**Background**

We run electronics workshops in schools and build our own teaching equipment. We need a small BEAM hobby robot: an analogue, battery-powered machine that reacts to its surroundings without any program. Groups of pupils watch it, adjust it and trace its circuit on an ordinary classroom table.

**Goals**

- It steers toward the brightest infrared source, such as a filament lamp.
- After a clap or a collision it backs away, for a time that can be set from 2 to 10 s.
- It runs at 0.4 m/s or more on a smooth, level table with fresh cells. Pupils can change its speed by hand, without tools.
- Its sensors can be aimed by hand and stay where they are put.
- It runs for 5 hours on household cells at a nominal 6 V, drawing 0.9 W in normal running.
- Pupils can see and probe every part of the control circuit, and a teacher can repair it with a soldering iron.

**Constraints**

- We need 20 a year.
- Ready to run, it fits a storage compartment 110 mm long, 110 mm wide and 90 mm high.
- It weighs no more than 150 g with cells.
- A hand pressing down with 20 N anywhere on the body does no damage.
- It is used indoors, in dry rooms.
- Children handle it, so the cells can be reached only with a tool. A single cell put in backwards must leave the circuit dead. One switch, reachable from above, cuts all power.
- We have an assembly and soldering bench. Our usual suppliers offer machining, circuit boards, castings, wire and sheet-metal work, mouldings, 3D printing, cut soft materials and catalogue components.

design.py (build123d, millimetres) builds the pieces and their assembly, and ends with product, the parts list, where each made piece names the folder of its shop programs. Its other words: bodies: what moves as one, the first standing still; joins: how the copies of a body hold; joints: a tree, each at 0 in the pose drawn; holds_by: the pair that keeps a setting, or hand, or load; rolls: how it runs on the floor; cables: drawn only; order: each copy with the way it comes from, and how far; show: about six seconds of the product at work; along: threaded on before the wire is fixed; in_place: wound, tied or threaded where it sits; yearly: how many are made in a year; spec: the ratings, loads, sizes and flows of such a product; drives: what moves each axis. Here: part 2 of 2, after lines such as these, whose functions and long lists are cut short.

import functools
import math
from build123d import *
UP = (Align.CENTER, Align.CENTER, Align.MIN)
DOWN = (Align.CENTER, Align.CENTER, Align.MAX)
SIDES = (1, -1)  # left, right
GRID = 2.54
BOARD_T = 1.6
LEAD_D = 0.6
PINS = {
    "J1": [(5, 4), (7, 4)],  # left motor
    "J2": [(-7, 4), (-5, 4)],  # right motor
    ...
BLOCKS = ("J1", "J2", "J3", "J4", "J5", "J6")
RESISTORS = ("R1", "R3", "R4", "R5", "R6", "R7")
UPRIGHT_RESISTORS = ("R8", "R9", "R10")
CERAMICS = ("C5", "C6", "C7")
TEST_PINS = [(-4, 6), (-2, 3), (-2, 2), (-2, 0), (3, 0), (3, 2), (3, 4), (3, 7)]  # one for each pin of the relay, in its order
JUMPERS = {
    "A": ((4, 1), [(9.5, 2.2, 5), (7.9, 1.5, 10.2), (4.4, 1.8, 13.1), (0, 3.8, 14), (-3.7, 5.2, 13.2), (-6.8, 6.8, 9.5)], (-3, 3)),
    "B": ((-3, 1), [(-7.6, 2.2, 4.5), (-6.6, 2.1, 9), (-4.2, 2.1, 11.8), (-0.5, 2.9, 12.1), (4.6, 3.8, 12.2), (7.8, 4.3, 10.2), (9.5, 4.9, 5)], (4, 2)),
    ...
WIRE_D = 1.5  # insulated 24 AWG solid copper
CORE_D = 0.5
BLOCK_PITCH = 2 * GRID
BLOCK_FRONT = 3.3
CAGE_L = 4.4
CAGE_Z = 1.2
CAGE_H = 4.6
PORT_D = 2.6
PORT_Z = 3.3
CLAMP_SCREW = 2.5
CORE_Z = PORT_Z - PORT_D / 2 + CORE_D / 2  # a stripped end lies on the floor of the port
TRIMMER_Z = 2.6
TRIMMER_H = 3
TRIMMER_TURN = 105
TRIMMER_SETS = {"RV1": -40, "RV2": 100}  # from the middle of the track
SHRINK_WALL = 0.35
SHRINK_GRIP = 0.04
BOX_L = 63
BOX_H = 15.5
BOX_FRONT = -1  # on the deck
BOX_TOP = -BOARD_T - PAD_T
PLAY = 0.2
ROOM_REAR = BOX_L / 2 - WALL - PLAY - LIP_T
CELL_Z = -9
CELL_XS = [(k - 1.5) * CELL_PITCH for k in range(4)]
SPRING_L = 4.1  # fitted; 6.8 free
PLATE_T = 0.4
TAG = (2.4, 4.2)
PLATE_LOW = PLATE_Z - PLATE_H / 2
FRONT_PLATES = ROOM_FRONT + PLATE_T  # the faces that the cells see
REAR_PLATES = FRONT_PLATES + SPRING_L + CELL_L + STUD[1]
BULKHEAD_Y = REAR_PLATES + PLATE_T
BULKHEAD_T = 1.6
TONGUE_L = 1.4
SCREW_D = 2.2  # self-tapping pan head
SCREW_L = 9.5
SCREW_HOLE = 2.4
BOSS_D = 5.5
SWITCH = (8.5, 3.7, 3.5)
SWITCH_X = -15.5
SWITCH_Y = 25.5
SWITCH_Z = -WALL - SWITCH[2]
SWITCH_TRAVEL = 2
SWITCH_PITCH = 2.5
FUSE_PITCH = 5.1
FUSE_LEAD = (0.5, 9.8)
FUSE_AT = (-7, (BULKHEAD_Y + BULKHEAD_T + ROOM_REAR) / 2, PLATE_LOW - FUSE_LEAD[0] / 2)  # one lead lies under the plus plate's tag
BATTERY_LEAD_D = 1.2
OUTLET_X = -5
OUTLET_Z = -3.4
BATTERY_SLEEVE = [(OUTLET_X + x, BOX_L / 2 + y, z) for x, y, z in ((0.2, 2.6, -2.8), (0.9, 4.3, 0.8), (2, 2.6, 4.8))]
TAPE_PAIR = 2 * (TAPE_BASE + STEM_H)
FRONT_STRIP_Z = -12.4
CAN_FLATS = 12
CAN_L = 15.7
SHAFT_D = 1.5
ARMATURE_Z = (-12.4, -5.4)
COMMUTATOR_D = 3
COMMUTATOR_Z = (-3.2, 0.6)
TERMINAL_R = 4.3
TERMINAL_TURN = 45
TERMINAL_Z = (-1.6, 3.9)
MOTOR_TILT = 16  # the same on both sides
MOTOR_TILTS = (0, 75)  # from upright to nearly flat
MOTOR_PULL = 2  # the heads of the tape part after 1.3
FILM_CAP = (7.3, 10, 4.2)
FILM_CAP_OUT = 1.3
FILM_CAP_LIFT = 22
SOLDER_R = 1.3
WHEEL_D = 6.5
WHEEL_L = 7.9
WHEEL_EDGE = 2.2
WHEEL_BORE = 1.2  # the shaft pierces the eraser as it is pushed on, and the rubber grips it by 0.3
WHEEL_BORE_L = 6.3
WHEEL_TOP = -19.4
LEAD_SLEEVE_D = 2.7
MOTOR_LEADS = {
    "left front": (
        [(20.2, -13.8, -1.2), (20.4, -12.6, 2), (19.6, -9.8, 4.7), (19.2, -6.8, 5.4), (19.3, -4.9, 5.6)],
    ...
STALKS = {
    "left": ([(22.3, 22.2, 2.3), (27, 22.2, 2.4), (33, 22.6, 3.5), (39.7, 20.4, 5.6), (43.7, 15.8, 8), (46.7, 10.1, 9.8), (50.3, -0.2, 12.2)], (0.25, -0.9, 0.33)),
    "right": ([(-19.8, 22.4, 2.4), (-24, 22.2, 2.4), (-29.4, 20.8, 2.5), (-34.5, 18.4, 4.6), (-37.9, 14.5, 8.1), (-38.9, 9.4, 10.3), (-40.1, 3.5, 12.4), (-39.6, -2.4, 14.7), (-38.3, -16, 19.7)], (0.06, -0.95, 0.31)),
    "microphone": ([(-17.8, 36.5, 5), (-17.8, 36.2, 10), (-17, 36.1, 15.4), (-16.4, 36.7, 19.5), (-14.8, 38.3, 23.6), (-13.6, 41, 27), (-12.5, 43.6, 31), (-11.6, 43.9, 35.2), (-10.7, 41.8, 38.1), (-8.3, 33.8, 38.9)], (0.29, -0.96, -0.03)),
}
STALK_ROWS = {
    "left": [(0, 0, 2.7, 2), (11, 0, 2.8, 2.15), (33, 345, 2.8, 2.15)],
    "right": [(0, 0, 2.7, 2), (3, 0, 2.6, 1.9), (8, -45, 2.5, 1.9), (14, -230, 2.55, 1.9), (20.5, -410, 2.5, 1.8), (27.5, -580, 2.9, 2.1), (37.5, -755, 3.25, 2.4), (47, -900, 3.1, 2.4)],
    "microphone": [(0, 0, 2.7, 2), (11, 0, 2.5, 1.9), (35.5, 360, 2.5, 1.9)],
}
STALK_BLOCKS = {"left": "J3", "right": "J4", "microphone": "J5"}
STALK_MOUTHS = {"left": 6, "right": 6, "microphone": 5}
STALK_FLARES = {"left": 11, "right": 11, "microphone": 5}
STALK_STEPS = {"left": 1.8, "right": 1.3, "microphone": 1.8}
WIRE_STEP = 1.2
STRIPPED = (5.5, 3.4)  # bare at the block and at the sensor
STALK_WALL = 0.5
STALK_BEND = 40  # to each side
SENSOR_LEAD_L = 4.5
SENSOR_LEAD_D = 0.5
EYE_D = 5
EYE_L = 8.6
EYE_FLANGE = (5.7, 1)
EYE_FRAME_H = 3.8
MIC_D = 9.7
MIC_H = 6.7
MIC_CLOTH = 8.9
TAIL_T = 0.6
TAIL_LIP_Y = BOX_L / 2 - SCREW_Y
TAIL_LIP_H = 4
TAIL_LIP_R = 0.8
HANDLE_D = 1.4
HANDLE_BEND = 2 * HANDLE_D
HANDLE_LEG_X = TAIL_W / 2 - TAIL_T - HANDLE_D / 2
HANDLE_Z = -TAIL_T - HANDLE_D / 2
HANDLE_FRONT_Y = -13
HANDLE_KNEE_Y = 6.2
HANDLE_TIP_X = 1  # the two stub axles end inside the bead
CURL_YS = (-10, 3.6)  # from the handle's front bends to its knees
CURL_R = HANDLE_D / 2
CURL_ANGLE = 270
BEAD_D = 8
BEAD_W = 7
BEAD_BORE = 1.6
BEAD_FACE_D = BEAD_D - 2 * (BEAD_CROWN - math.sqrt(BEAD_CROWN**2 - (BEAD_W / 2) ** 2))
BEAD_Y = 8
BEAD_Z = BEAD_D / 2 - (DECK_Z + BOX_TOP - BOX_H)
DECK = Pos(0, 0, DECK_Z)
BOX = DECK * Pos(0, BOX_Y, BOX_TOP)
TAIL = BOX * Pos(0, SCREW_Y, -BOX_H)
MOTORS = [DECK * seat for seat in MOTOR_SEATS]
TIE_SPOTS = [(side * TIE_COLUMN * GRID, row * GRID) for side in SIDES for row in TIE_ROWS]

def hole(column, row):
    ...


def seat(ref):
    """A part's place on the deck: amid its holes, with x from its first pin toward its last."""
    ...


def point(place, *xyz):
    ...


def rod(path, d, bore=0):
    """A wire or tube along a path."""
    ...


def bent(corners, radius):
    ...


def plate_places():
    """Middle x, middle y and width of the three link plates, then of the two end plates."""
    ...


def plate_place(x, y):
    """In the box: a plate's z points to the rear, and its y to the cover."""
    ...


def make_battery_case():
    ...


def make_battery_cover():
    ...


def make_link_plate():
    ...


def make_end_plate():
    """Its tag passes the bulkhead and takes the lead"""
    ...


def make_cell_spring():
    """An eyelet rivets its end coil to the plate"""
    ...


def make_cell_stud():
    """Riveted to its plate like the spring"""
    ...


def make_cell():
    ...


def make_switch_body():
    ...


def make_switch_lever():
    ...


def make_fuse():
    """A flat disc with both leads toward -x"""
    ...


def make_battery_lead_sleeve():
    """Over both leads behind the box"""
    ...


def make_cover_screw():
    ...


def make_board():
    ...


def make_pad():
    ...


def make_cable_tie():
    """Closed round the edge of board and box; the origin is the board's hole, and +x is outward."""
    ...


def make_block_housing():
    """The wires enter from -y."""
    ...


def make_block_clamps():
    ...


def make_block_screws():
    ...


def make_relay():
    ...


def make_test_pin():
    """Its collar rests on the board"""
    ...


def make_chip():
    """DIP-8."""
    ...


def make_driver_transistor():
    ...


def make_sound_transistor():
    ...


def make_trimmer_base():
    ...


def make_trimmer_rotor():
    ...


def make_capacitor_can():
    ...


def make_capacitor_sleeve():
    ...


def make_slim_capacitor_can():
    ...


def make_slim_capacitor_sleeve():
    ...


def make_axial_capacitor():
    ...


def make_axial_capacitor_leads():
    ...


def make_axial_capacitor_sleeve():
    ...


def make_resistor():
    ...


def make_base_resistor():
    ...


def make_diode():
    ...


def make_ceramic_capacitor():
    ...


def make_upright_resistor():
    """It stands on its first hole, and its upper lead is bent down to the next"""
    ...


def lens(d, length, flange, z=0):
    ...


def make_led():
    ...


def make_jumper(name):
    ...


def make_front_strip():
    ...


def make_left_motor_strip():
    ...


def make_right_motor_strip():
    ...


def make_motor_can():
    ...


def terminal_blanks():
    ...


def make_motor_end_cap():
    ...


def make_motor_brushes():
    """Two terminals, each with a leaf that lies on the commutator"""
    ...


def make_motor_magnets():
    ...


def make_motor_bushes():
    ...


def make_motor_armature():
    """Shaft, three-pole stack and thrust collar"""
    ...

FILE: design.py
def make_motor_windings():
    """Three coils and the commutator"""
    stack = ARMATURE_Z[1] - ARMATURE_Z[0]
    with BuildPart() as windings:
        with Locations((0, 0, sum(ARMATURE_Z) / 2)):
            with PolarLocations(2.7, 3):
                Box(2, 4, stack + 2.6)
                fillet(windings.edges().filter_by(lambda edge: edge.length < 3), 1.1)
                Box(2, 1.6, stack, mode=Mode.SUBTRACT)
        with Locations((0, 0, COMMUTATOR_Z[0])):
            Cylinder(COMMUTATOR_D / 2, COMMUTATOR_Z[1] - COMMUTATOR_Z[0], align=UP)
            with PolarLocations(COMMUTATOR_D / 2, 3, 30):
                Box(0.4, 0.2, 2 * CAN_L, mode=Mode.SUBTRACT)
        Cylinder(SHAFT_D / 2, 2 * CAN_L, mode=Mode.SUBTRACT)
    return windings.part


FILM_CAP_SEAT = Pos(0, 0, TERMINAL_Z[1]) * Rot(0, 0, TERMINAL_TURN + 180) * Rot(0, -FILM_CAP_LIFT, 0)


def make_motor_capacitor():
    with BuildPart() as capacitor:
        with Locations(FILM_CAP_SEAT * Pos(FILM_CAP_OUT + FILM_CAP[0] / 2, 0, 0)):
            Box(*FILM_CAP)
        fillet(capacitor.edges().filter_by(lambda edge: edge.length > FILM_CAP[0] + 1), 2)
        fillet(capacitor.edges().filter_by(lambda edge: edge.length < FILM_CAP[0]), 0.8)
    return capacitor.part


def make_motor_capacitor_leads():
    """Each lead is one with the bead of solder on its terminal"""
    with BuildPart() as leads:
        with Locations(*[FILM_CAP_SEAT * Pos(0, side * TERMINAL_R, 0) for side in SIDES]):
            Sphere(SOLDER_R)
            Cylinder(LEAD_D / 2, FILM_CAP[0] / 2, rotation=(0, 90, 0), align=UP)
        add(make_motor_capacitor(), mode=Mode.SUBTRACT)
        add(terminal_blanks(), mode=Mode.SUBTRACT)
    return leads.part


def make_wheel():
    with BuildPart() as wheel:
        Cylinder(WHEEL_D / 2, WHEEL_L, align=DOWN)
        fillet(wheel.edges().group_by(Axis.Z)[0], WHEEL_EDGE)
        Cylinder(WHEEL_BORE / 2, WHEEL_BORE_L, align=DOWN, mode=Mode.SUBTRACT)
    return wheel.part


def make_lead_sleeve(name):
    return rod(Edge.make_spline([Vector(p) for p in MOTOR_LEADS[name][0]]), LEAD_SLEEVE_D, LEAD_SLEEVE_D - 2 * SHRINK_WALL)


# Stalks


def ramp(value, start, end):
    """0 before start, 1 after end, smooth between."""
    share = min(max((value - start) / (end - start), 0), 1)
    return share * share * (3 - 2 * share)


def stalk_row(name, run):
    """Twist and half widths at that distance from the root."""
    rows = STALK_ROWS[name]
    for low, high in zip(rows, rows[1:]):
        if run < high[0]:
            return [a + (b - a) * (run - low[0]) / (high[0] - low[0]) for a, b in zip(low[1:], high[1:])]
    return rows[-1][1:]


@functools.cache
def stations(name):
    """Planes square to a stalk, each with the wires' twist there and its distance from the root and to the sensor."""
    points, look = STALKS[name]
    points, look, straight = [Vector(p) for p in points], Vector(look).normalized(), SENSOR_LEAD_L + 1
    curve = Edge.make_spline([*points[:-1], points[-1] - look * straight], [(points[1] - points[0]).normalized(), look])
    count, length = round(curve.length / STALK_STEPS[name]), curve.length + straight
    spots = [(curve @ (k / count), curve % (k / count), curve.length * k / count) for k in range(count + 1)]
    spots += [(curve @ 1 + look * straight * k / 3, look, curve.length + straight * k / 3) for k in (1, 2, 3)]
    first, second = PINS[STALK_BLOCKS[name]]
    across, planes = hole(*first) - hole(*second), []
    for origin, way, run in spots:
        across = (across - way * across.dot(way)).normalized()
        planes.append((Plane(origin, x_dir=across, z_dir=way), stalk_row(name, run)[0], run, length - run))
    return planes


def sensor_seat(name):
    plane, twist, _, _ = stations(name)[-1]
    return plane.location * Rot(0, 0, twist)


def wire_planes(name, pin):
    """Planes square to the wire from that pin of the stalk's block to its lead on the sensor, each with its distance from the wire's two ends."""
    side, block = SIDES[pin], seat(STALK_BLOCKS[name])
    port = [point(block, -side * BLOCK_PITCH / 2, y, CORE_Z) for y in (1.5, 0, -1.5, -BLOCK_FRONT + 0.5)]
    beside_lead = (GRID - SENSOR_LEAD_D - CORE_D) / 2
    apart = min(wide for _, _, wide, _ in STALK_ROWS[name]) - STALK_WALL - WIRE_D / 2 - 0.1
    twisted = [point(plane.location * Rot(0, 0, twist), side * (beside_lead + (apart - beside_lead) * ramp(left, 3, 11)), 0, 0) for plane, twist, _, left in stations(name)[:-1]]
    line = Edge.make_spline(port + twisted)
    count, across, planes = round(line.length / WIRE_STEP), Vector(0, 0, 1), []
    for share in (k / count for k in range(count + 1)):
        way = line % share
        across = (across - way * across.dot(way)).normalized()
        planes.append((Plane(line @ share, x_dir=across, z_dir=way), share * line.length, (1 - share) * line.length))
    return planes


def wire_through(planes, d):
    with BuildPart() as wire:
        for plane in planes:
            with BuildSketch(plane):
                Circle(d / 2)
        loft()
    return wire.part


def make_stalk_cores(name):
    return Part([wire_through([plane for plane, _, _ in wire_planes(name, pin)], CORE_D).solid() for pin in (0, 1)])


def make_stalk_insulation(name, pin):
    planes = wire_planes(name, pin)
    covered = [plane for plane, run, left in planes if run > STRIPPED[0] and left > STRIPPED[1]]
    with BuildPart() as insulation:
        add(wire_through(covered, WIRE_D))
        add(wire_through([plane for plane, _, _ in planes], CORE_D + 0.04), mode=Mode.SUBTRACT)
    return insulation.part


def make_stalk_sleeve(name):
    """Heat-shrink tube: oval over the twisted pair, and rounder where it meets the sensor."""
    mouth = STALK_MOUTHS[name] / 2
    with BuildPart() as sleeve:
        for inset, mode in ((0, Mode.ADD), (STALK_WALL, Mode.SUBTRACT)):
            for plane, twist, run, left in stations(name):
                flare = (1 - ramp(left, -3, STALK_FLARES[name])) / (1 - ramp(0, -3, STALK_FLARES[name]))
                wide, thin = (size + (mouth - size) * flare for size in stalk_row(name, run)[1:])
                past = 0.05 * bool(inset) * ((left < 0.1) - (run < 0.1))  # the bore opens at both ends
                angles = [math.radians(a - twist) for a in range(0, 360, 30)]
                oval = [Vector((wide - inset) * math.cos(a), (thin - inset) * math.sin(a)).rotate(Axis.Z, twist) for a in angles]
                with BuildSketch(plane.offset(past)):
                    with BuildLine():
                        add(Edge.make_spline(oval, periodic=True, parameters=list(range(len(oval) + 1))))
                    make_face()
            loft(mode=mode)
    return sleeve.part


def make_sensor_leads():
    with BuildPart() as leads:
        with GridLocations(GRID, 1, 2, 1):
            Box(SENSOR_LEAD_D, SENSOR_LEAD_D, SENSOR_LEAD_L, align=DOWN)
    return leads.part


def make_joint_sleeve():
    """Over one soldered joint"""
    with BuildPart() as sleeve:
        with BuildSketch():
            RectangleRounded(SENSOR_LEAD_D + CORE_D + 0.5, SENSOR_LEAD_D + 0.5, 0.25)
            Rectangle(SENSOR_LEAD_D + CORE_D - SHRINK_GRIP, SENSOR_LEAD_D - SHRINK_GRIP, mode=Mode.SUBTRACT)
        extrude(amount=-SENSOR_LEAD_L)
    return sleeve.part


def make_eye_leads():
    """They end inside the dome, in the anvil that carries the chip and in the post beside it."""
    out, inner = (GRID + SENSOR_LEAD_D) / 2, (GRID - SENSOR_LEAD_D) / 2
    with BuildPart() as leads:
        add(make_sensor_leads())
        with BuildSketch(Plane.XZ):
            Polygon((-out, 0), (-inner, 0), (-inner, 1.2), (0.8, EYE_FRAME_H - 0.8), (0.8, EYE_FRAME_H), (-out, EYE_FRAME_H), align=None)
            Polygon((inner, 0), (out, 0), (out, EYE_FRAME_H), (inner + 0.1, EYE_FRAME_H), (inner + 0.1, EYE_FRAME_H - 1), (0, 1.6), (inner, 1.2), align=None)
        extrude(amount=SENSOR_LEAD_D / 2, both=True)
    return leads.part


def make_eye():
    with BuildPart() as eye:
        add(lens(EYE_D, EYE_L, EYE_FLANGE))
        add(make_eye_leads(), mode=Mode.SUBTRACT)
    return eye.part


def make_microphone_can():
    with BuildPart() as can:
        Cylinder(MIC_D / 2, MIC_H, align=UP)
        fillet(can.edges().filter_by(GeomType.CIRCLE), 0.25)
        with Locations((0, 0, MIC_H)):
            Cylinder(0.6, 1, align=DOWN, mode=Mode.SUBTRACT)
    return can.part


def make_microphone_cloth():
    with BuildPart() as cloth:
        with Locations((0, 0, MIC_H)):
            Cylinder(MIC_CLOTH / 2, 0.2, align=UP)
    return cloth.part


# Tail


def tail_plate(curl):
    """Its side edges are curled by that angle; what is left of the whole curl stands straight."""
    front, rear = CURL_YS
    left = math.radians(CURL_ANGLE - curl) * (CURL_R + TAIL_T / 2)
    with BuildPart() as plate:
        with BuildSketch(Plane.YZ):
            with Locations((front, -TAIL_T)):
                Rectangle(TAIL_LIP_Y + TAIL_T - front, TAIL_LIP_H + TAIL_T, align=Align.MIN)
            fillet(vertices().group_by(Axis.X)[-1].sort_by(Axis.Y)[0], TAIL_LIP_R + TAIL_T)
            with Locations((TAIL_LIP_Y, 0)):
                RectangleRounded(BOX_L, BOX_H, TAIL_LIP_R, align=(Align.MAX, Align.MIN), mode=Mode.SUBTRACT)
        extrude(amount=HANDLE_LEG_X)
        with BuildSketch(Plane.YZ.offset(HANDLE_LEG_X)):
            with Locations((front, -TAIL_T)):
                Rectangle(rear - front, TAIL_T, align=Align.MIN)
        edge = revolve(axis=Axis((HANDLE_LEG_X, 0, HANDLE_Z), (0, 1, 0)), revolution_arc=curl)
        if left:
            extrude(edge.faces().sort_by(Axis.Z)[0], left)
        mirror(about=Plane.YZ)
        Cylinder(SCREW_HOLE / 2, TAIL_T, align=DOWN, mode=Mode.SUBTRACT)
    return plate.part


def make_tail_plate():
    """A curl is closed round each leg of the handle, so that it can neither fold nor slide, and its fork can't open"""
    return tail_plate(CURL_ANGLE)


def handle_corners():
    """A fork, closed at the front, whose two ends point inward as the bead's axle"""
    half = [(HANDLE_TIP_X, BEAD_Y, BEAD_Z), (HANDLE_LEG_X, BEAD_Y, BEAD_Z), (HANDLE_LEG_X, HANDLE_KNEE_Y, HANDLE_Z), (HANDLE_LEG_X, HANDLE_FRONT_Y, HANDLE_Z)]
    return half + [(-x, y, z) for x, y, z in reversed(half)]


def make_tail_handle():
    return rod(bent(handle_corners(), HANDLE_BEND), HANDLE_D)


def make_tail_bead():
    """A stub axle enters its hole from each side, and the fork's bends take the side thrust"""
    half = BEAD_W / 2
    with BuildPart() as bead:
        with BuildSketch(Plane.XZ):
            with BuildLine():
                Polyline((BEAD_FACE_D / 2, half), (BEAD_BORE / 2, half), (BEAD_BORE / 2, -half), (BEAD_FACE_D / 2, -half))
                ThreePointArc((BEAD_FACE_D / 2, -half), (BEAD_D / 2, 0), (BEAD_FACE_D / 2, half))
            make_face()
        revolve(axis=Axis.Z)
    return bead.part


# Places


def along_cells(x, y, way):
    """In the box at the cells' height, with z along way x y."""
    return BOX * Pos(x, y, CELL_Z) * Rot(-90 * way, 0, 0)


def on_board(*refs):
    return [DECK * seat(ref) for ref in refs]


def joint_sleeve_places():
    return [DECK * sensor_seat(name) * Pos(side * (GRID - CORE_D) / 2, 0, 0) for name in STALKS for side in SIDES]


CELL_WAYS = [(x, FRONT_PLATES, 1) if k % 2 == 0 else (x, REAR_PLATES, -1) for k, x in enumerate(CELL_XS)]  # from spring to plus
PLATES = [BOX * plate_place(x, y) for x, y, _ in plate_places()]
SWITCH_PLACE = BOX * Pos(SWITCH_X, SWITCH_Y, SWITCH_Z)
FUSE_PLACE = BOX * Pos(*FUSE_AT)
FRONT_TAPE = DECK * Pos(0, BOX_FRONT, FRONT_STRIP_Z) * Rot(90, 0, 0)
MOTOR_TAPE = FRONT_TAPE * Pos(0, 0, TAPE_PAIR) * Rot(0, 180, 0)
SENSORS = {name: DECK * sensor_seat(name) for name in STALKS}

if __name__ == "__main__":
    link_plate, end_plate, spring, stud, cell, tie = make_link_plate(), make_end_plate(), make_cell_spring(), make_cell_stud(), make_cell(), make_cable_tie()
    housing, clamps, screws = make_block_housing(), make_block_clamps(), make_block_screws()
    chip, resistor, upright, diode, ceramic = make_chip(), make_resistor(), make_upright_resistor(), make_diode(), make_ceramic_capacitor()
    trimmer_base, trimmer_rotor, radial, radial_skin = make_trimmer_base(), make_trimmer_rotor(), make_capacitor_can(), make_capacitor_sleeve()
    can, end_cap, brushes, magnets, bushes = make_motor_can(), make_motor_end_cap(), make_motor_brushes(), make_motor_magnets(), make_motor_bushes()
    armature, windings, wheel, test_pin = make_motor_armature(), make_motor_windings(), make_wheel(), make_test_pin()
    film_cap, film_leads, eye_leads, joint_sleeve = make_motor_capacitor(), make_motor_capacitor_leads(), make_eye_leads(), make_joint_sleeve()
    assembly = Compound(children=[
        BOX * make_battery_case(),  # Battery case-1
        BOX * make_battery_cover(),  # Battery cover-1
        *[place * link_plate for place in PLATES[:3]],  # Link plate
        *[place * end_plate for place in PLATES[3:]],  # End plate
        *[along_cells(x, y, way) * spring for x, y, way in CELL_WAYS],  # Cell spring
        *[along_cells(x, y + way * (REAR_PLATES - FRONT_PLATES), -way) * stud for x, y, way in CELL_WAYS],  # Cell stud
        *[along_cells(x, y + way * SPRING_L, way) * cell for x, y, way in CELL_WAYS],  # Cell
        SWITCH_PLACE * make_switch_body(),  # Switch body-1
        SWITCH_PLACE * make_switch_lever(),  # Switch lever-1
        FUSE_PLACE * make_fuse(),  # Fuse-1
        BOX * make_battery_lead_sleeve(),  # Battery lead sleeve-1
        DECK * Pos(0, 0, BOX_TOP) * make_pad(),  # Pad-1
        DECK * Pos(0, 0, -BOARD_T) * make_board(),  # Board-1
        *[DECK * Pos(x, y) * Rot(0, 0, 0 if x > 0 else 180) * tie for x, y in TIE_SPOTS],  # Cable tie
        *[place * housing for place in on_board(*BLOCKS)],  # Terminal block housing
        *[place * clamps for place in on_board(*BLOCKS)],  # Terminal block clamps
        *[place * screws for place in on_board(*BLOCKS)],  # Terminal block screws
        DECK * seat("K1") * make_relay(),  # Relay-1
        *[DECK * Pos(hole(*pin)) * test_pin for pin in TEST_PINS],  # Test pin
        DECK * seat("U1") * chip,  # Amplifier-1
        DECK * seat("U2") * chip,  # Timer-1
        DECK * seat("Q1") * make_driver_transistor(),  # Driver transistor-1
        DECK * seat("Q2") * make_sound_transistor(),  # Sound transistor-1
        *[place * trimmer_base for place in on_board("RV1", "RV2")],  # Trimmer base
        *[DECK * seat(ref) * Rot(0, 0, turn) * trimmer_rotor for ref, turn in TRIMMER_SETS.items()],  # Trimmer rotor
        *[place * radial for place in on_board("C1", "C2")],  # Capacitor can
        *[place * radial_skin for place in on_board("C1", "C2")],  # Capacitor sleeve
        DECK * seat("C3") * make_slim_capacitor_can(),  # Slim capacitor can-1
        DECK * seat("C3") * make_slim_capacitor_sleeve(),  # Slim capacitor sleeve-1
        DECK * seat("C4") * make_axial_capacitor(),  # Axial capacitor-1
        DECK * seat("C4") * make_axial_capacitor_leads(),  # Axial capacitor leads-1
        DECK * seat("C4") * make_axial_capacitor_sleeve(),  # Axial capacitor sleeve-1
        *[place * ceramic for place in on_board(*CERAMICS)],  # Ceramic capacitor
        *[place * upright for place in on_board(*UPRIGHT_RESISTORS)],  # Upright resistor
        *[place * diode for place in on_board("D1", "D2")],  # Diode
        DECK * seat("D3") * make_led(),  # LED-1
        *[place * resistor for place in on_board(*RESISTORS)],  # Resistor
        DECK * seat("R2") * make_base_resistor(),  # Base resistor-1
        DECK * make_jumper("A"),  # Jumper A-1
        DECK * make_jumper("B"),  # Jumper B-1
        DECK * make_jumper("C"),  # Jumper C-1
        DECK * make_jumper("D"),  # Jumper D-1
        DECK * make_jumper("E"),  # Jumper E-1
        DECK * make_jumper("F"),  # Jumper F-1
        DECK * make_jumper("G"),  # Jumper G-1
        DECK * make_jumper("H"),  # Jumper H-1
        DECK * make_jumper("I"),  # Jumper I-1
        DECK * make_jumper("J"),  # Jumper J-1
        DECK * make_jumper("K"),  # Jumper K-1
        FRONT_TAPE * make_front_strip(),  # Front strip-1
        MOTOR_TAPE * make_left_motor_strip(),  # Left motor strip-1
        MOTOR_TAPE * make_right_motor_strip(),  # Right motor strip-1
        *[place * can for place in MOTORS],  # Motor can
        *[place * end_cap for place in MOTORS],  # Motor end cap
        *[place * brushes for place in MOTORS],  # Motor brushes
        *[place * magnets for place in MOTORS],  # Motor magnets
        *[place * bushes for place in MOTORS],  # Motor bushes
        *[place * armature for place in MOTORS],  # Motor armature
        *[place * windings for place in MOTORS],  # Motor windings
        *[place * film_cap for place in MOTORS],  # Motor capacitor
        *[place * film_leads for place in MOTORS],  # Motor capacitor leads
        *[place * Pos(0, 0, WHEEL_TOP) * wheel for place in MOTORS],  # Wheel
        DECK * make_lead_sleeve("left front"),  # Left front lead sleeve-1
        DECK * make_lead_sleeve("left rear"),  # Left rear lead sleeve-1
        DECK * make_lead_sleeve("right front"),  # Right front lead sleeve-1
        DECK * make_lead_sleeve("right rear"),  # Right rear lead sleeve-1
        DECK * make_stalk_cores("left"),  # Left stalk cores-1
        DECK * make_stalk_insulation("left", 0),  # Left stalk red insulation-1
        DECK * make_stalk_insulation("left", 1),  # Left stalk white insulation-1
        DECK * make_stalk_sleeve("left"),  # Left stalk sleeve-1
        DECK * make_stalk_cores("right"),  # Right stalk cores-1
        DECK * make_stalk_insulation("right", 1),  # Right stalk red insulation-1
        DECK * make_stalk_insulation("right", 0),  # Right stalk white insulation-1
        DECK * make_stalk_sleeve("right"),  # Right stalk sleeve-1
        DECK * make_stalk_cores("microphone"),  # Microphone stalk cores-1
        DECK * make_stalk_insulation("microphone", 0),  # Microphone stalk red insulation-1
        DECK * make_stalk_insulation("microphone", 1),  # Microphone stalk white insulation-1
        DECK * make_stalk_sleeve("microphone"),  # Microphone stalk sleeve-1
        SENSORS["left"] * make_eye(),  # Left eye-1
        SENSORS["right"] * make_eye(),  # Right eye-1
        *[SENSORS[name] * eye_leads for name in ("left", "right")],  # Eye leads
        SENSORS["microphone"] * make_microphone_can(),  # Microphone can-1
        SENSORS["microphone"] * make_microphone_cloth(),  # Microphone cloth-1
        SENSORS["microphone"] * make_sensor_leads(),  # Microphone leads-1
        *[place * joint_sleeve for place in joint_sleeve_places()],  # Joint sleeve
        TAIL * make_tail_plate(),  # Tail plate-1
        TAIL * make_tail_handle(),  # Tail handle-1
        TAIL * Pos(0, BEAD_Y, BEAD_Z) * Rot(0, 90, 0) * make_tail_bead(),  # Tail bead-1
        TAIL * Pos(0, 0, -TAIL_T) * Rot(180, 0, 0) * make_cover_screw(),  # Cover screw-1
    ])


def xyz(vector):
    return [round(v, 3) for v in vector]


def way(place, *direction):
    return xyz(point(place, *direction) - place.position)


def copies(name, count):
    return [f"{name}-{k + 1}" for k in range(count)]


def made(name, material, finish, **more):
    return {name: {"folder": name.lower().replace(" ", "_"), "material": material, "finish": finish, **more}}


def unit(bought, *parts, **more):
    """The parts of one bought unit, each as (name, material, finish, grams)."""
    return {name: {"bought": bought, "material": material, "finish": finish, "grams": grams, **more} for name, material, finish, grams in parts}


def clamp_threads(male):
    return [{"male": male, "d": CLAMP_SCREW, "pitch": 0.45, "from": [side * BLOCK_PITCH / 2, 0, PORT_Z + PORT_D / 2], "to": [side * BLOCK_PITCH / 2, 0, CAGE_Z + CAGE_H]} for side in SIDES]


def cable(d, finish, points, bodies=()):
    """Its first points are on those bodies, and the rest on the chassis."""
    points = [Vector(p) for p in points]
    ways = [(points[min(k + 1, len(points) - 1)] - points[max(k - 1, 0)]).normalized() for k in range(len(points))]
    bodies = [*bodies, *["chassis"] * len(points)]
    return {"d": d, "finish": finish, "through": [[body, xyz(p), xyz(w)] for body, p, w in zip(bodies, points, ways)]}


def port(block, pin):
    """A battery lead's way into its terminal."""
    return [point(DECK * seat(block), -SIDES[pin] * BLOCK_PITCH / 2, y, PORT_Z - 0.3) for y in (-BLOCK_FRONT - 1, -CLAMP_SCREW / 2)]


def motor_lead(motor, end, block, pin):
    """From a motor terminal through its sleeve and the twist; its stripped end goes on under a block's screw."""
    side = ("left", "right")[motor]
    sleeve, twist = MOTOR_LEADS[f"{side} {end}"]
    terminal = point(MOTORS[motor] * Rot(0, 0, TERMINAL_TURN), 0, TERMINAL_R if end == "rear" else -TERMINAL_R, TERMINAL_Z[1] + SOLDER_R / 2)
    covered = [terminal, *[point(DECK, *p) for p in (*sleeve, *twist)]]
    bare = [point(DECK * seat(block), -SIDES[pin] * BLOCK_PITCH / 2, y, CORE_Z) for y in (-CAGE_L / 2, 0)]
    return [cable(WIRE_D, "white plastic", covered, [f"{side} motor"] * (len(sleeve) + 1)), cable(CORE_D, "copper", [covered[-1], *bare])]


def switch_pin(k):
    return point(SWITCH_PLACE, k * SWITCH_PITCH, 0, -2.6)


def tag_end(x):
    """An end plate's tag, and the rise of the lead that is soldered to it."""
    return in_box((x, BULKHEAD_Y + TAG[1] - 1, PLATE_LOW + PLATE_T), (x, BULKHEAD_Y + TAG[1] - 1, PLATE_LOW + 2))


def in_box(*points):
    return [point(BOX, *p) for p in points]


def battery_lead(side):
    """Through the outlet, and in the sleeve up over the rear edge."""
    run = [(OUTLET_X, ROOM_REAR - 0.5, OUTLET_Z), (OUTLET_X, BOX_L / 2, OUTLET_Z), *BATTERY_SLEEVE]
    return in_box(*[(x + side * (BATTERY_LEAD_D / 2 + 0.1), y, z) for x, y, z in run], (side * 2.2, BOX_L / 2 - 1.5, 6.8))


def put(*names, come=(0, 0, 1), travel=20):
    return {"put": list(names), "from": list(come), "travel": travel}


def board_steps(ref):
    if ref != "C4":
        return [put(*ON_BOARD[ref])]
    sleeved = [{"put": ON_BOARD[ref]}, {"put": ["Axial capacitor sleeve-1"], "in_place": "threaded"}]
    return [{"group": "sleeved capacitor", "steps": sleeved}, put("@sleeved capacitor")]


def motor_steps(k):
    side, axis = ("Left", "Right")[k], way(MOTORS[k], 0, 0, 1)
    n = k + 1
    return [
        {"group": f"{side} drive", "steps": [
            {"put": [f"{name}-{n}" for name, *_ in MOTOR_PARTS]},
            put(f"Motor capacitor-{n}", f"Motor capacitor leads-{n}", come=axis, travel=10),
            put(f"{side} motor strip-1", come=(0, 1, 0), travel=10),
            put(f"Wheel-{n}", come=way(MOTORS[k], 0, 0, -1), travel=12),
        ]},
        put(f"@{side} drive", come=(0, -1, 0), travel=25),
        *[{"put": [f"{side} {end} lead sleeve-1"], "in_place": "threaded"} for end in ("rear", "front")],
    ]


def motor_copies(k):
    """All that comes off the tape with a motor, but for what spins."""
    side = ("Left", "Right")[k]
    parts = ("can", "end cap", "brushes", "magnets", "bushes", "capacitor", "capacitor leads")
    return [*[f"Motor {part}-{k + 1}" for part in parts], f"{side} motor strip-1", f"{side} front lead sleeve-1", f"{side} rear lead sleeve-1"]


def tilt_joint(k):
    """A motor is pulled off the tape, turned and pressed on again. It runs on its wheel from 5 to 60 degrees.
    Leads and sleeves bend along their whole length, and the shortest has 5 to spare with the motor at its flattest.
    It is turned about its top, where the leads are. There is no pin"""
    side = ("left", "right")[k]
    return {
        "name": f"{side} tilt", "type": "turn-slide", "on": "chassis", "moves": f"{side} motor",
        "at": xyz(point(MOTORS[k], 0, (CAN_FLATS + TAPE_PAIR) / 2, 0)), "axis": [0, -1, 0],
        "range": {"slide": [0, MOTOR_PULL], "turn": sorted(SIDES[k] * (tilt - MOTOR_TILT) for tilt in MOTOR_TILTS)},
        "after": {f"{side} tilt.slide": MOTOR_PULL}, "comes_out": True, "lifted": True,
        "holds_by": [f"{side.title()} motor strip-1", "Front strip-1"],
    }


def stalk_wires(name):
    return [f"{name.title()} stalk {part}-1" for part in ("cores", "red insulation", "white insulation")]


def stalk_copies(name):
    k = list(STALKS).index(name)
    return [*stalk_wires(name), *SENSOR_COPIES[name], f"Joint sleeve-{2 * k + 1}", f"Joint sleeve-{2 * k + 2}", f"{name.title()} stalk sleeve-1"]

def stalk_steps(name):
    block = seat(STALK_BLOCKS[name])
    *_, first_sleeve, second_sleeve, sleeve = stalk_copies(name)
    return [
        {"group": f"{name} stalk", "steps": [
            {"put": stalk_wires(name)},
            put(*SENSOR_COPIES[name], come=way(SENSORS[name], 0, 0, 1), travel=10),
            {"put": [first_sleeve, second_sleeve], "in_place": "threaded"},
            {"put": [sleeve], "in_place": "threaded"},
        ]},
        put(f"@{name} stalk", come=way(block, 0, -1, 0), travel=8),
    ]


def stalk_joint(name, axis):
    """A stalk is bent by hand any way, along its whole length, and stays as bent"""
    root = point(DECK * seat(STALK_BLOCKS[name]), 0, -BLOCK_FRONT - 1.5, CORE_Z)
    return {"name": f"{name} stalk", "type": "hinge", "on": "chassis", "moves": f"{name} stalk", "at": xyz(root), "axis": axis, "range": [-STALK_BEND, STALK_BEND], "flexes": stalk_wires(name)[0]}


MOTOR_PARTS = [
    ("Motor can", "steel", "nickel", 3.3),
    ("Motor end cap", "pa66", "#b9bcac plastic", 0.4),
    ("Motor brushes", "phosphor bronze", "tin", 0.06),
    ("Motor magnets", "ferrite", "dark grey", 2.2),
    ("Motor bushes", "sintered bronze", "bronze", 0.12),
    ("Motor armature", "steel", "steel", 2.7),
    ("Motor windings", "copper", "copper", 1.0),
]
CONTACTS = [*copies("Link plate", 3), *copies("End plate", 2)]
SENSOR_COPIES = {"left": ["Left eye-1", "Eye leads-1"], "right": ["Right eye-1", "Eye leads-2"], "microphone": ["Microphone can-1", "Microphone cloth-1", "Microphone leads-1"]}

ON_BOARD = {
    **{ref: [f"Terminal block {part}-{k + 1}" for part in ("clamps", "housing", "screws")] for k, ref in enumerate(BLOCKS)},
    **{ref: [f"Resistor-{k + 1}"] for k, ref in enumerate(RESISTORS)},
    "R2": ["Base resistor-1"],
    "D1": ["Diode-1"],
    "D2": ["Diode-2"],
    "U1": ["Amplifier-1"],
    "U2": ["Timer-1"],
    **{ref: [f"Ceramic capacitor-{k + 1}"] for k, ref in enumerate(CERAMICS)},
    **{ref: [f"Upright resistor-{k + 1}"] for k, ref in enumerate(UPRIGHT_RESISTORS)},
    "D3": ["LED-1"],
    "Q1": ["Driver transistor-1"],
    "Q2": ["Sound transistor-1"],
    "RV1": ["Trimmer base-1", "Trimmer rotor-1"],
    "RV2": ["Trimmer base-2", "Trimmer rotor-2"],
    "K1": ["Relay-1"],
    **{f"TP{k + 1}": [f"Test pin-{k + 1}"] for k in range(len(TEST_PINS))},
    "C1": ["Capacitor can-1", "Capacitor sleeve-1"],
    "C2": ["Capacitor can-2", "Capacitor sleeve-2"],
    "C3": ["Slim capacitor can-1", "Slim capacitor sleeve-1"],
    "C4": ["Axial capacitor leads-1", "Axial capacitor-1"],
    **{f"W{ord(name) - 64}": [f"Jumper {name}-1"] for name in "KFECDBAJIHG"},
}
BLUE_SHRINK = "#3d78cc plastic"
WHITE = "#ecebe6 plastic"
BLACK = "#1b1b1d plastic"

pieces = {
    **made("Battery case", "PA12", "#1b1b1d paint"),
    **made("Battery cover", "PA12", "#1b1b1d paint"),
    **unit(
        "battery contacts for 4 x AAA, slot-in, with riveted springs and studs, 1 A",
        ("Link plate", "steel", "nickel", 0.5), ("End plate", "steel", "nickel", 0.24), ("Cell spring", "spring steel", "nickel", 0.09), ("Cell stud", "brass", "nickel", 0.03)),
    **unit("miniature changeover switch with sliding lever and solder pins, 30 V, 0.5 A", ("Switch body", "zinc steel", "zinc steel", 0.24), ("Switch lever", "pom", BLACK, 0.04)),
    **unit("resettable fuse, radial leads, 16 V, holds 0.75 A, trips at 1.3 A, 0.2 ohm", ("Fuse", "epoxy, tinned copper", "#d8a531 plastic", 0.3)),
    **made("Pad", "fabric", "black fabric"),
    **made("Board", "FR4", "#c9a44e plastic"),
    **unit(f"pencil eraser, blue, round end, {WHEEL_D} x {WHEEL_L}", ("Wheel", "rubber", "#1f5fb0 rubber", 0.28)),
    **made("Tail plate", "stainless steel 304", "stainless steel", set=True),
    **made("Tail handle", "stainless spring steel 301", "stainless steel", flexible=True),  # spring-hard wire to EN 10270-3
    **unit(f"plastic barrel bead {BEAD_D} x {BEAD_W}, hole {BEAD_BORE}", ("Tail bead", "acetal (POM)", "#1f5fb0 plastic", 0.34)),
    "Cell": {"bought": "CELL AAA", "material": "steel", "finish": "nickel", "grams": 11.5},
    "Cover screw": {"bought": f"TAPPING {SCREW_D}x{SCREW_L}"},
    **unit("cable tie 2.5 x 100, nylon, 80 N", ("Cable tie", "pa66", "#2a86c8 plastic", 0.13), flexible=True),
    **unit("terminal block, 2 poles, pcb 5.08 mm, 300 V, 10 A", ("Terminal block housing", "pa66", "#1c4f9c plastic", 0.45), ("Terminal block clamps", "brass, tinned", "tin", 0.8), ("Terminal block screws", "zinc steel", "zinc steel", 0.4)),
    **unit("relay DPDT, DIP, coil 5 V 40 mA, 2 A", ("Relay", "pbt, copper", "#2a2b2e plastic", 4.5)),
    **unit("solder pin 0.8 mm with collar, for test points", ("Test pin", "brass, tinned", "tin", 0.04)),
    **unit("audio amplifier LM386, DIP-8", ("Amplifier", "epoxy, tinned copper", BLACK, 0.5)),
    **unit("timer NE555P, DIP-8", ("Timer", "epoxy, tinned copper", BLACK, 0.5)),
    **unit("transistor 2N3904, TO-92, as a switch", ("Driver transistor", "epoxy, tinned copper", BLACK, 0.2)),
    **unit("transistor 2N3904, TO-92", ("Sound transistor", "epoxy, tinned copper", BLACK, 0.2)),
    **unit("trimmer potentiometer 100k, 6 mm", ("Trimmer base", "pbt, tinned copper", "#2f7cc4 plastic", 0.25), ("Trimmer rotor", "pom", "#dfe3c4 plastic", 0.08)),
    **unit("electrolytic capacitor 150 uF 16 V, 6.3 x 11", ("Capacitor can", "aluminium", "aluminium", 0.45), ("Capacitor sleeve", "pvc", "#5b9bdc plastic", 0.04)),
    **unit("electrolytic capacitor 100 uF 10 V, 5 x 11", ("Slim capacitor can", "aluminium", "aluminium", 0.35), ("Slim capacitor sleeve", "pvc", "#5b9bdc plastic", 0.03)),
    **unit("axial electrolytic capacitor 0.22 uF 50 V", ("Axial capacitor", "aluminium", "#25272e plastic", 1.2), ("Axial capacitor leads", "tinned copper", "tin", 0.1)),
    **unit("heat-shrink tube 9.5, white, 18 long", ("Axial capacitor sleeve", "polyolefin", "white plastic", 0.2), flexible=True),
    **unit("ceramic capacitor 100 nF 50 V", ("Ceramic capacitor", "ceramic, tinned copper", "#3d78cc plastic", 0.12)),
    **unit("film resistor 0.125 W", ("Upright resistor", "ceramic, tinned copper", "#4a8fdc plastic", 0.06)),
    **unit("rectifier diode 1N4001", ("Diode", "epoxy, tinned copper", BLACK, 0.2)),
    **unit("red LED, 3 mm, 20 mA", ("LED", "epoxy, tinned copper", "#c8281e plastic", 0.1)),
    **unit("film resistor 0.25 W", ("Resistor", "ceramic, tinned copper", "#4a8fdc plastic", 0.12)),
    **unit("film resistor 2k2, 0.25 W", ("Base resistor", "ceramic, tinned copper", "#4a8fdc plastic", 0.12)),
    **{name: part for letter in JUMPERS for name, part in unit(f"hook-up wire 24 AWG solid, white, link {letter}", (f"Jumper {letter}", "copper wire, pvc", WHITE, 0.14), flexible=True).items()},
    **unit("mushroom-head fastener tape, self-adhesive, 13 wide", ("Front strip", "polyolefin", BLACK, 0.55), flexible=True),
    **unit("mushroom-head fastener tape, self-adhesive, 9.5 x 19, left", ("Left motor strip", "polyolefin", BLACK, 0.17), flexible=True),
    **unit("mushroom-head fastener tape, self-adhesive, 9.5 x 19, right", ("Right motor strip", "polyolefin", BLACK, 0.17), flexible=True),
    **unit("small brushed DC motor 030, 1.5 to 6 V, 9500 rpm, 0.45 A at stall", *MOTOR_PARTS),
    **unit("polyester film capacitor 100 nF 250 V", ("Motor capacitor", "polyester, epoxy", "#1a73d0 plastic", 0.45), ("Motor capacitor leads", "tinned copper", "tin", 0.13)),
    **{name: part for lead in MOTOR_LEADS for name, part in unit(f"heat-shrink tube 2.4, blue, {lead}", (f"{lead.capitalize()} lead sleeve", "polyolefin", BLUE_SHRINK, 0.04), flexible=True).items()},
    **{name: part for stalk in STALKS for name, part in unit(
        f"twisted pair of hook-up wire, 24 AWG solid, {stalk}",
        (f"{stalk.title()} stalk cores", "copper", "copper", 0.22),
        (f"{stalk.title()} stalk red insulation", "pvc", "#a83232 plastic", 0.1),
        (f"{stalk.title()} stalk white insulation", "pvc", WHITE, 0.1), flexible=True).items()},
    **unit("heat-shrink tube 6.4, blue, 43 long", ("Left stalk sleeve", "polyolefin", BLUE_SHRINK, 0.25), flexible=True),
    **unit("heat-shrink tube 6.4, blue, 56 long", ("Right stalk sleeve", "polyolefin", BLUE_SHRINK, 0.3), flexible=True),
    **unit("heat-shrink tube 6.4, white, 46 long", ("Microphone stalk sleeve", "polyolefin", WHITE, 0.25), flexible=True),
    **unit("heat-shrink tube 3.2, black, 9 long", ("Battery lead sleeve", "polyolefin", BLACK, 0.04), flexible=True),
    **unit("heat-shrink tube 1.6, 4.5 long", ("Joint sleeve", "polyolefin", BLACK, 0.01), flexible=True),
    **unit("infrared phototransistor, 5 mm", ("Left eye", "epoxy", "#34343c plastic", 0.25), ("Right eye", "epoxy", "clear", 0.25), ("Eye leads", "tinned copper", "tin", 0.02)),
    **unit("electret microphone 9.7 mm, full cloth face, two leads", ("Microphone can", "aluminium", "aluminium", 0.8), ("Microphone cloth", "polyester cloth", "black", 0.003), ("Microphone leads", "tinned copper", "tin", 0.02)),
}
pieces["Terminal block clamps"]["threads"] = clamp_threads(False)
pieces["Terminal block screws"]["threads"] = clamp_threads(True)

product = {
    "name": "Light-seeking BEAM robot",
    "yearly": 20,
    "pieces": pieces,
    "bodies": {
        "chassis": ["Battery case-1"],
        "left motor": motor_copies(0),
        "right motor": motor_copies(1),
        "left wheel": ["Motor armature-1", "Motor windings-1", "Wheel-1"],
        "right wheel": ["Motor armature-2", "Motor windings-2", "Wheel-2"],
        "tail bead": ["Tail bead-1"],
        "switch": ["Switch lever-1"],
        "time trimmer": ["Trimmer rotor-1"],
        "sound trimmer": ["Trimmer rotor-2"],
        **{f"{name} stalk": stalk_copies(name) for name in STALKS},
    },
    "joins": [
        ["Tail plate-1", "Tail handle-1", "crimp"],
        *[[part, "Battery case-1", "glue"] for part in (*CONTACTS, "Switch body-1")],  # a dab of epoxy; channels and pocket take the forces
        ["Fuse-1", "End plate-1", "solder"],
        ["Pad-1", "Battery case-1", "glue"],  # pad and strips are self-adhesive
        *[[tie, held, "tie"] for tie in copies("Cable tie", 4) for held in ("Board-1", "Battery case-1")],
        *[[parts[0], "Board-1", "solder"] for parts in ON_BOARD.values()],
        ["Front strip-1", "Battery case-1", "glue"],
        *[join for n, side in ((1, "Left"), (2, "Right")) for join in (
            [f"{side} motor strip-1", f"Motor can-{n}", "glue"],
            [f"Motor capacitor leads-{n}", f"Motor brushes-{n}", "solder"],
            [f"Wheel-{n}", f"Motor armature-{n}", "press"],
        )],
        *[[stalk_wires(name)[0], SENSOR_COPIES[name][-1], "solder"] for name in STALKS],
        *[[sleeve, SENSOR_COPIES[name][-1], "press"] for name in STALKS for sleeve in stalk_copies(name)[-3:-1]],  # shrunk on with hot air
    ],
    "joints": [
        tilt_joint(0),
        tilt_joint(1),
        {"name": "left drive", "type": "hinge", "on": "left motor", "moves": "left wheel", "at": xyz(point(MOTORS[0], 0, 0, WHEEL_TOP)), "axis": way(MOTORS[0], 0, 0, -1)},
        {"name": "right drive", "type": "hinge", "on": "right motor", "moves": "right wheel", "at": xyz(point(MOTORS[1], 0, 0, WHEEL_TOP)), "axis": way(MOTORS[1], 0, 0, 1)},
        {"name": "tail wheel", "type": "hinge", "on": "chassis", "moves": "tail bead", "at": xyz(point(TAIL, 0, BEAD_Y, BEAD_Z)), "axis": [1, 0, 0]},
        {"name": "switch", "type": "slide", "on": "chassis", "moves": "switch", "at": xyz(point(SWITCH_PLACE, 0, 0, SWITCH[2])), "axis": [-1, 0, 0], "range": [0, SWITCH_TRAVEL], "holds_by": ["Switch lever-1", "Switch body-1"]},
        *[{"name": name, "type": "hinge", "on": "chassis", "moves": name, "at": xyz(point(DECK * seat(ref), 0, 0, TRIMMER_Z + TRIMMER_H)), "axis": [0, 0, 1], "range": [-TRIMMER_TURN - TRIMMER_SETS[ref], TRIMMER_TURN - TRIMMER_SETS[ref]], "holds_by": ON_BOARD[ref]}
          for name, ref in (("time trimmer", "RV1"), ("sound trimmer", "RV2"))],
        stalk_joint("left", [0, 0, 1]),
        stalk_joint("right", [0, 0, 1]),
        stalk_joint("microphone", [0, 1, 0]),
    ],
    # Each motor has half of the 6 V: 4400 rpm idle and 1.1 mN m at stall. At 0.4 mN m the robot runs 0.5 m/s.
    "drives": [{"joint": f"{side} drive", "by": [f"Motor can-{n}", f"Motor armature-{n}"], "rated": 0.0004, "peak": 0.0011, "speed": 26000} for n, side in ((1, "left"), (2, "right"))],
    # Each wheel rolls on its rounded end, 1.7 from its axis, and the two steer by their difference in speed
    "rolls": {"along": [0, -1, 0], "wheels": [["left drive", "Wheel-1"], ["right drive", "Wheel-2"], ["tail wheel", "Tail bead-1"]]},
    # One rail: four AAA cells, 6 V, 0.15 A running and 0.45 A stalled, through the fuse and the slide switch (the only stop) to J6.
    # Left motor: J1, between the relay's left pole and the amplifier's output. Right motor: J2, between that output and the right pole.
    # Eyes: J3 and J4, and microphone: J5, each by its stalk's twisted pair.
    # Both eyes draw on the LED's 1.9 V through 4k7, and each works into 1k at its amplifier input: 0.18 V in even light, 0.33 V at most (0.4 V allowed).
    # Q2 biases itself through R6, and its collector holds the timer's trigger at 0.40 to 0.64 of the rail (gain 300 to 100); it fires at a third.
    # RV2 lies between C5 and Q2's base, carries no bias, and sets the threshold from 16 to 200 mV at the microphone.
    # Relay coil: 40 mA, switched by Q1 from the timer for 1.4 to 18 s (150 uF, 8k2 and RV1).
    "cables": [
        *motor_lead(0, "front", "J1", 1),
        *motor_lead(0, "rear", "J1", 0),
        *motor_lead(1, "front", "J2", 0),
        *motor_lead(1, "rear", "J2", 1),
        cable(BATTERY_LEAD_D, "red plastic", [point(FUSE_PLACE, 0.5 - FUSE_LEAD[1], FUSE_PITCH / 2, 0), *in_box((SWITCH_X - 2, SWITCH_Y + 1.5, CELL_Z - 0.5)), switch_pin(-1)]),
        cable(BATTERY_LEAD_D, "red plastic", [switch_pin(0), *in_box((SWITCH_X + 2, SWITCH_Y - 2, CELL_Z + 0.5), (SWITCH_X + 7, SWITCH_Y - 1.5, CELL_Z + 2), (OUTLET_X + 0.3, SWITCH_Y - 0.5, OUTLET_Z - 2)), *battery_lead(1), *port("J6", 0)]),
        cable(BATTERY_LEAD_D, "black plastic", [*tag_end(CELL_XS[-1]), *in_box((CELL_XS[-1] - 5, SWITCH_Y - 2.5, CELL_Z + 3), (BOSS_D / 2 + 1, BULKHEAD_Y + BULKHEAD_T + 0.8, OUTLET_Z), (-1, BULKHEAD_Y + BULKHEAD_T + 0.7, OUTLET_Z), (OUTLET_X - 0.8, SWITCH_Y - 1.5, OUTLET_Z + 0.8)), *battery_lead(-1), *port("J6", 1)]),
    ],
    "order": [
        {"put": ["Battery case-1"]},
        put(*CONTACTS, *copies("Cell spring", 4), *copies("Cell stud", 4), come=(0, 0, -1)),
        put("Switch body-1", "Switch lever-1", come=(0, 0, -1)),
        put("Fuse-1", come=(0, 0, -1)),
        put("Pad-1"),
        {"put": ["Battery lead sleeve-1"], "in_place": "threaded"},
        {"group": "filled board", "steps": [{"put": ["Board-1"]}, *[step for ref in ON_BOARD for step in board_steps(ref)]]},
        put("@filled board"),
        {"put": copies("Cable tie", 4), "in_place": "threaded"},
        put(*copies("Cell", 4), come=(0, 0, -1)),
        {"put": ["Battery cover-1"], "path": [[0, TONGUE_L + PLAY, 0], [0, 0, -20]]},
        # The fork springs open by 2.5 a side (10 N, 900 MPa) and shuts into the bead. Then its legs are laid in the plate, and the curls are closed.
        {"group": "tail", "steps": [{"put": ["Tail handle-1"]}, put("Tail bead-1", come=(0, 1, 0), travel=10), put("Tail plate-1", travel=8)]},
        put("@tail", come=(0, 0, -1)),
        put("Cover screw-1", come=(0, 0, -1)),
        put("Front strip-1", come=(0, -1, 0)),
        *motor_steps(0),
        *motor_steps(1),
        *[step for name in STALKS for step in stalk_steps(name)],  # the terminal screws are backed off for each wire and tightened again
    ],
    "show": [
        {"move": {"left stalk": -12, "right stalk": 12, "microphone stalk": -10, "time trimmer": 60, "sound trimmer": -45}, "seconds": 0.7},
        {"move": {"switch": SWITCH_TRAVEL}, "seconds": 0.3},
        {"light": True, "seconds": 0.2},
        {"move": {"roll": 90}, "seconds": 1.7},
        {"move": {"roll": 20}, "seconds": 1.1},
        {"move": {"roll": 110}, "seconds": 1.4},
        {"move": {"switch": 0}, "seconds": 0.2},
        {"move": {"left tilt.slide": MOTOR_PULL, "right tilt.slide": MOTOR_PULL}, "seconds": 0.2},
        {"move": {"left tilt.turn": 9, "right tilt.turn": -9}, "seconds": 0.4},
        {"move": {"left tilt.slide": 0, "right tilt.slide": 0}, "seconds": 0.2},
    ],
    "spec": {"grams": 120, "volts": 6, "watts": 0.9, "run_hours": 5},  # the mass is an estimate
}
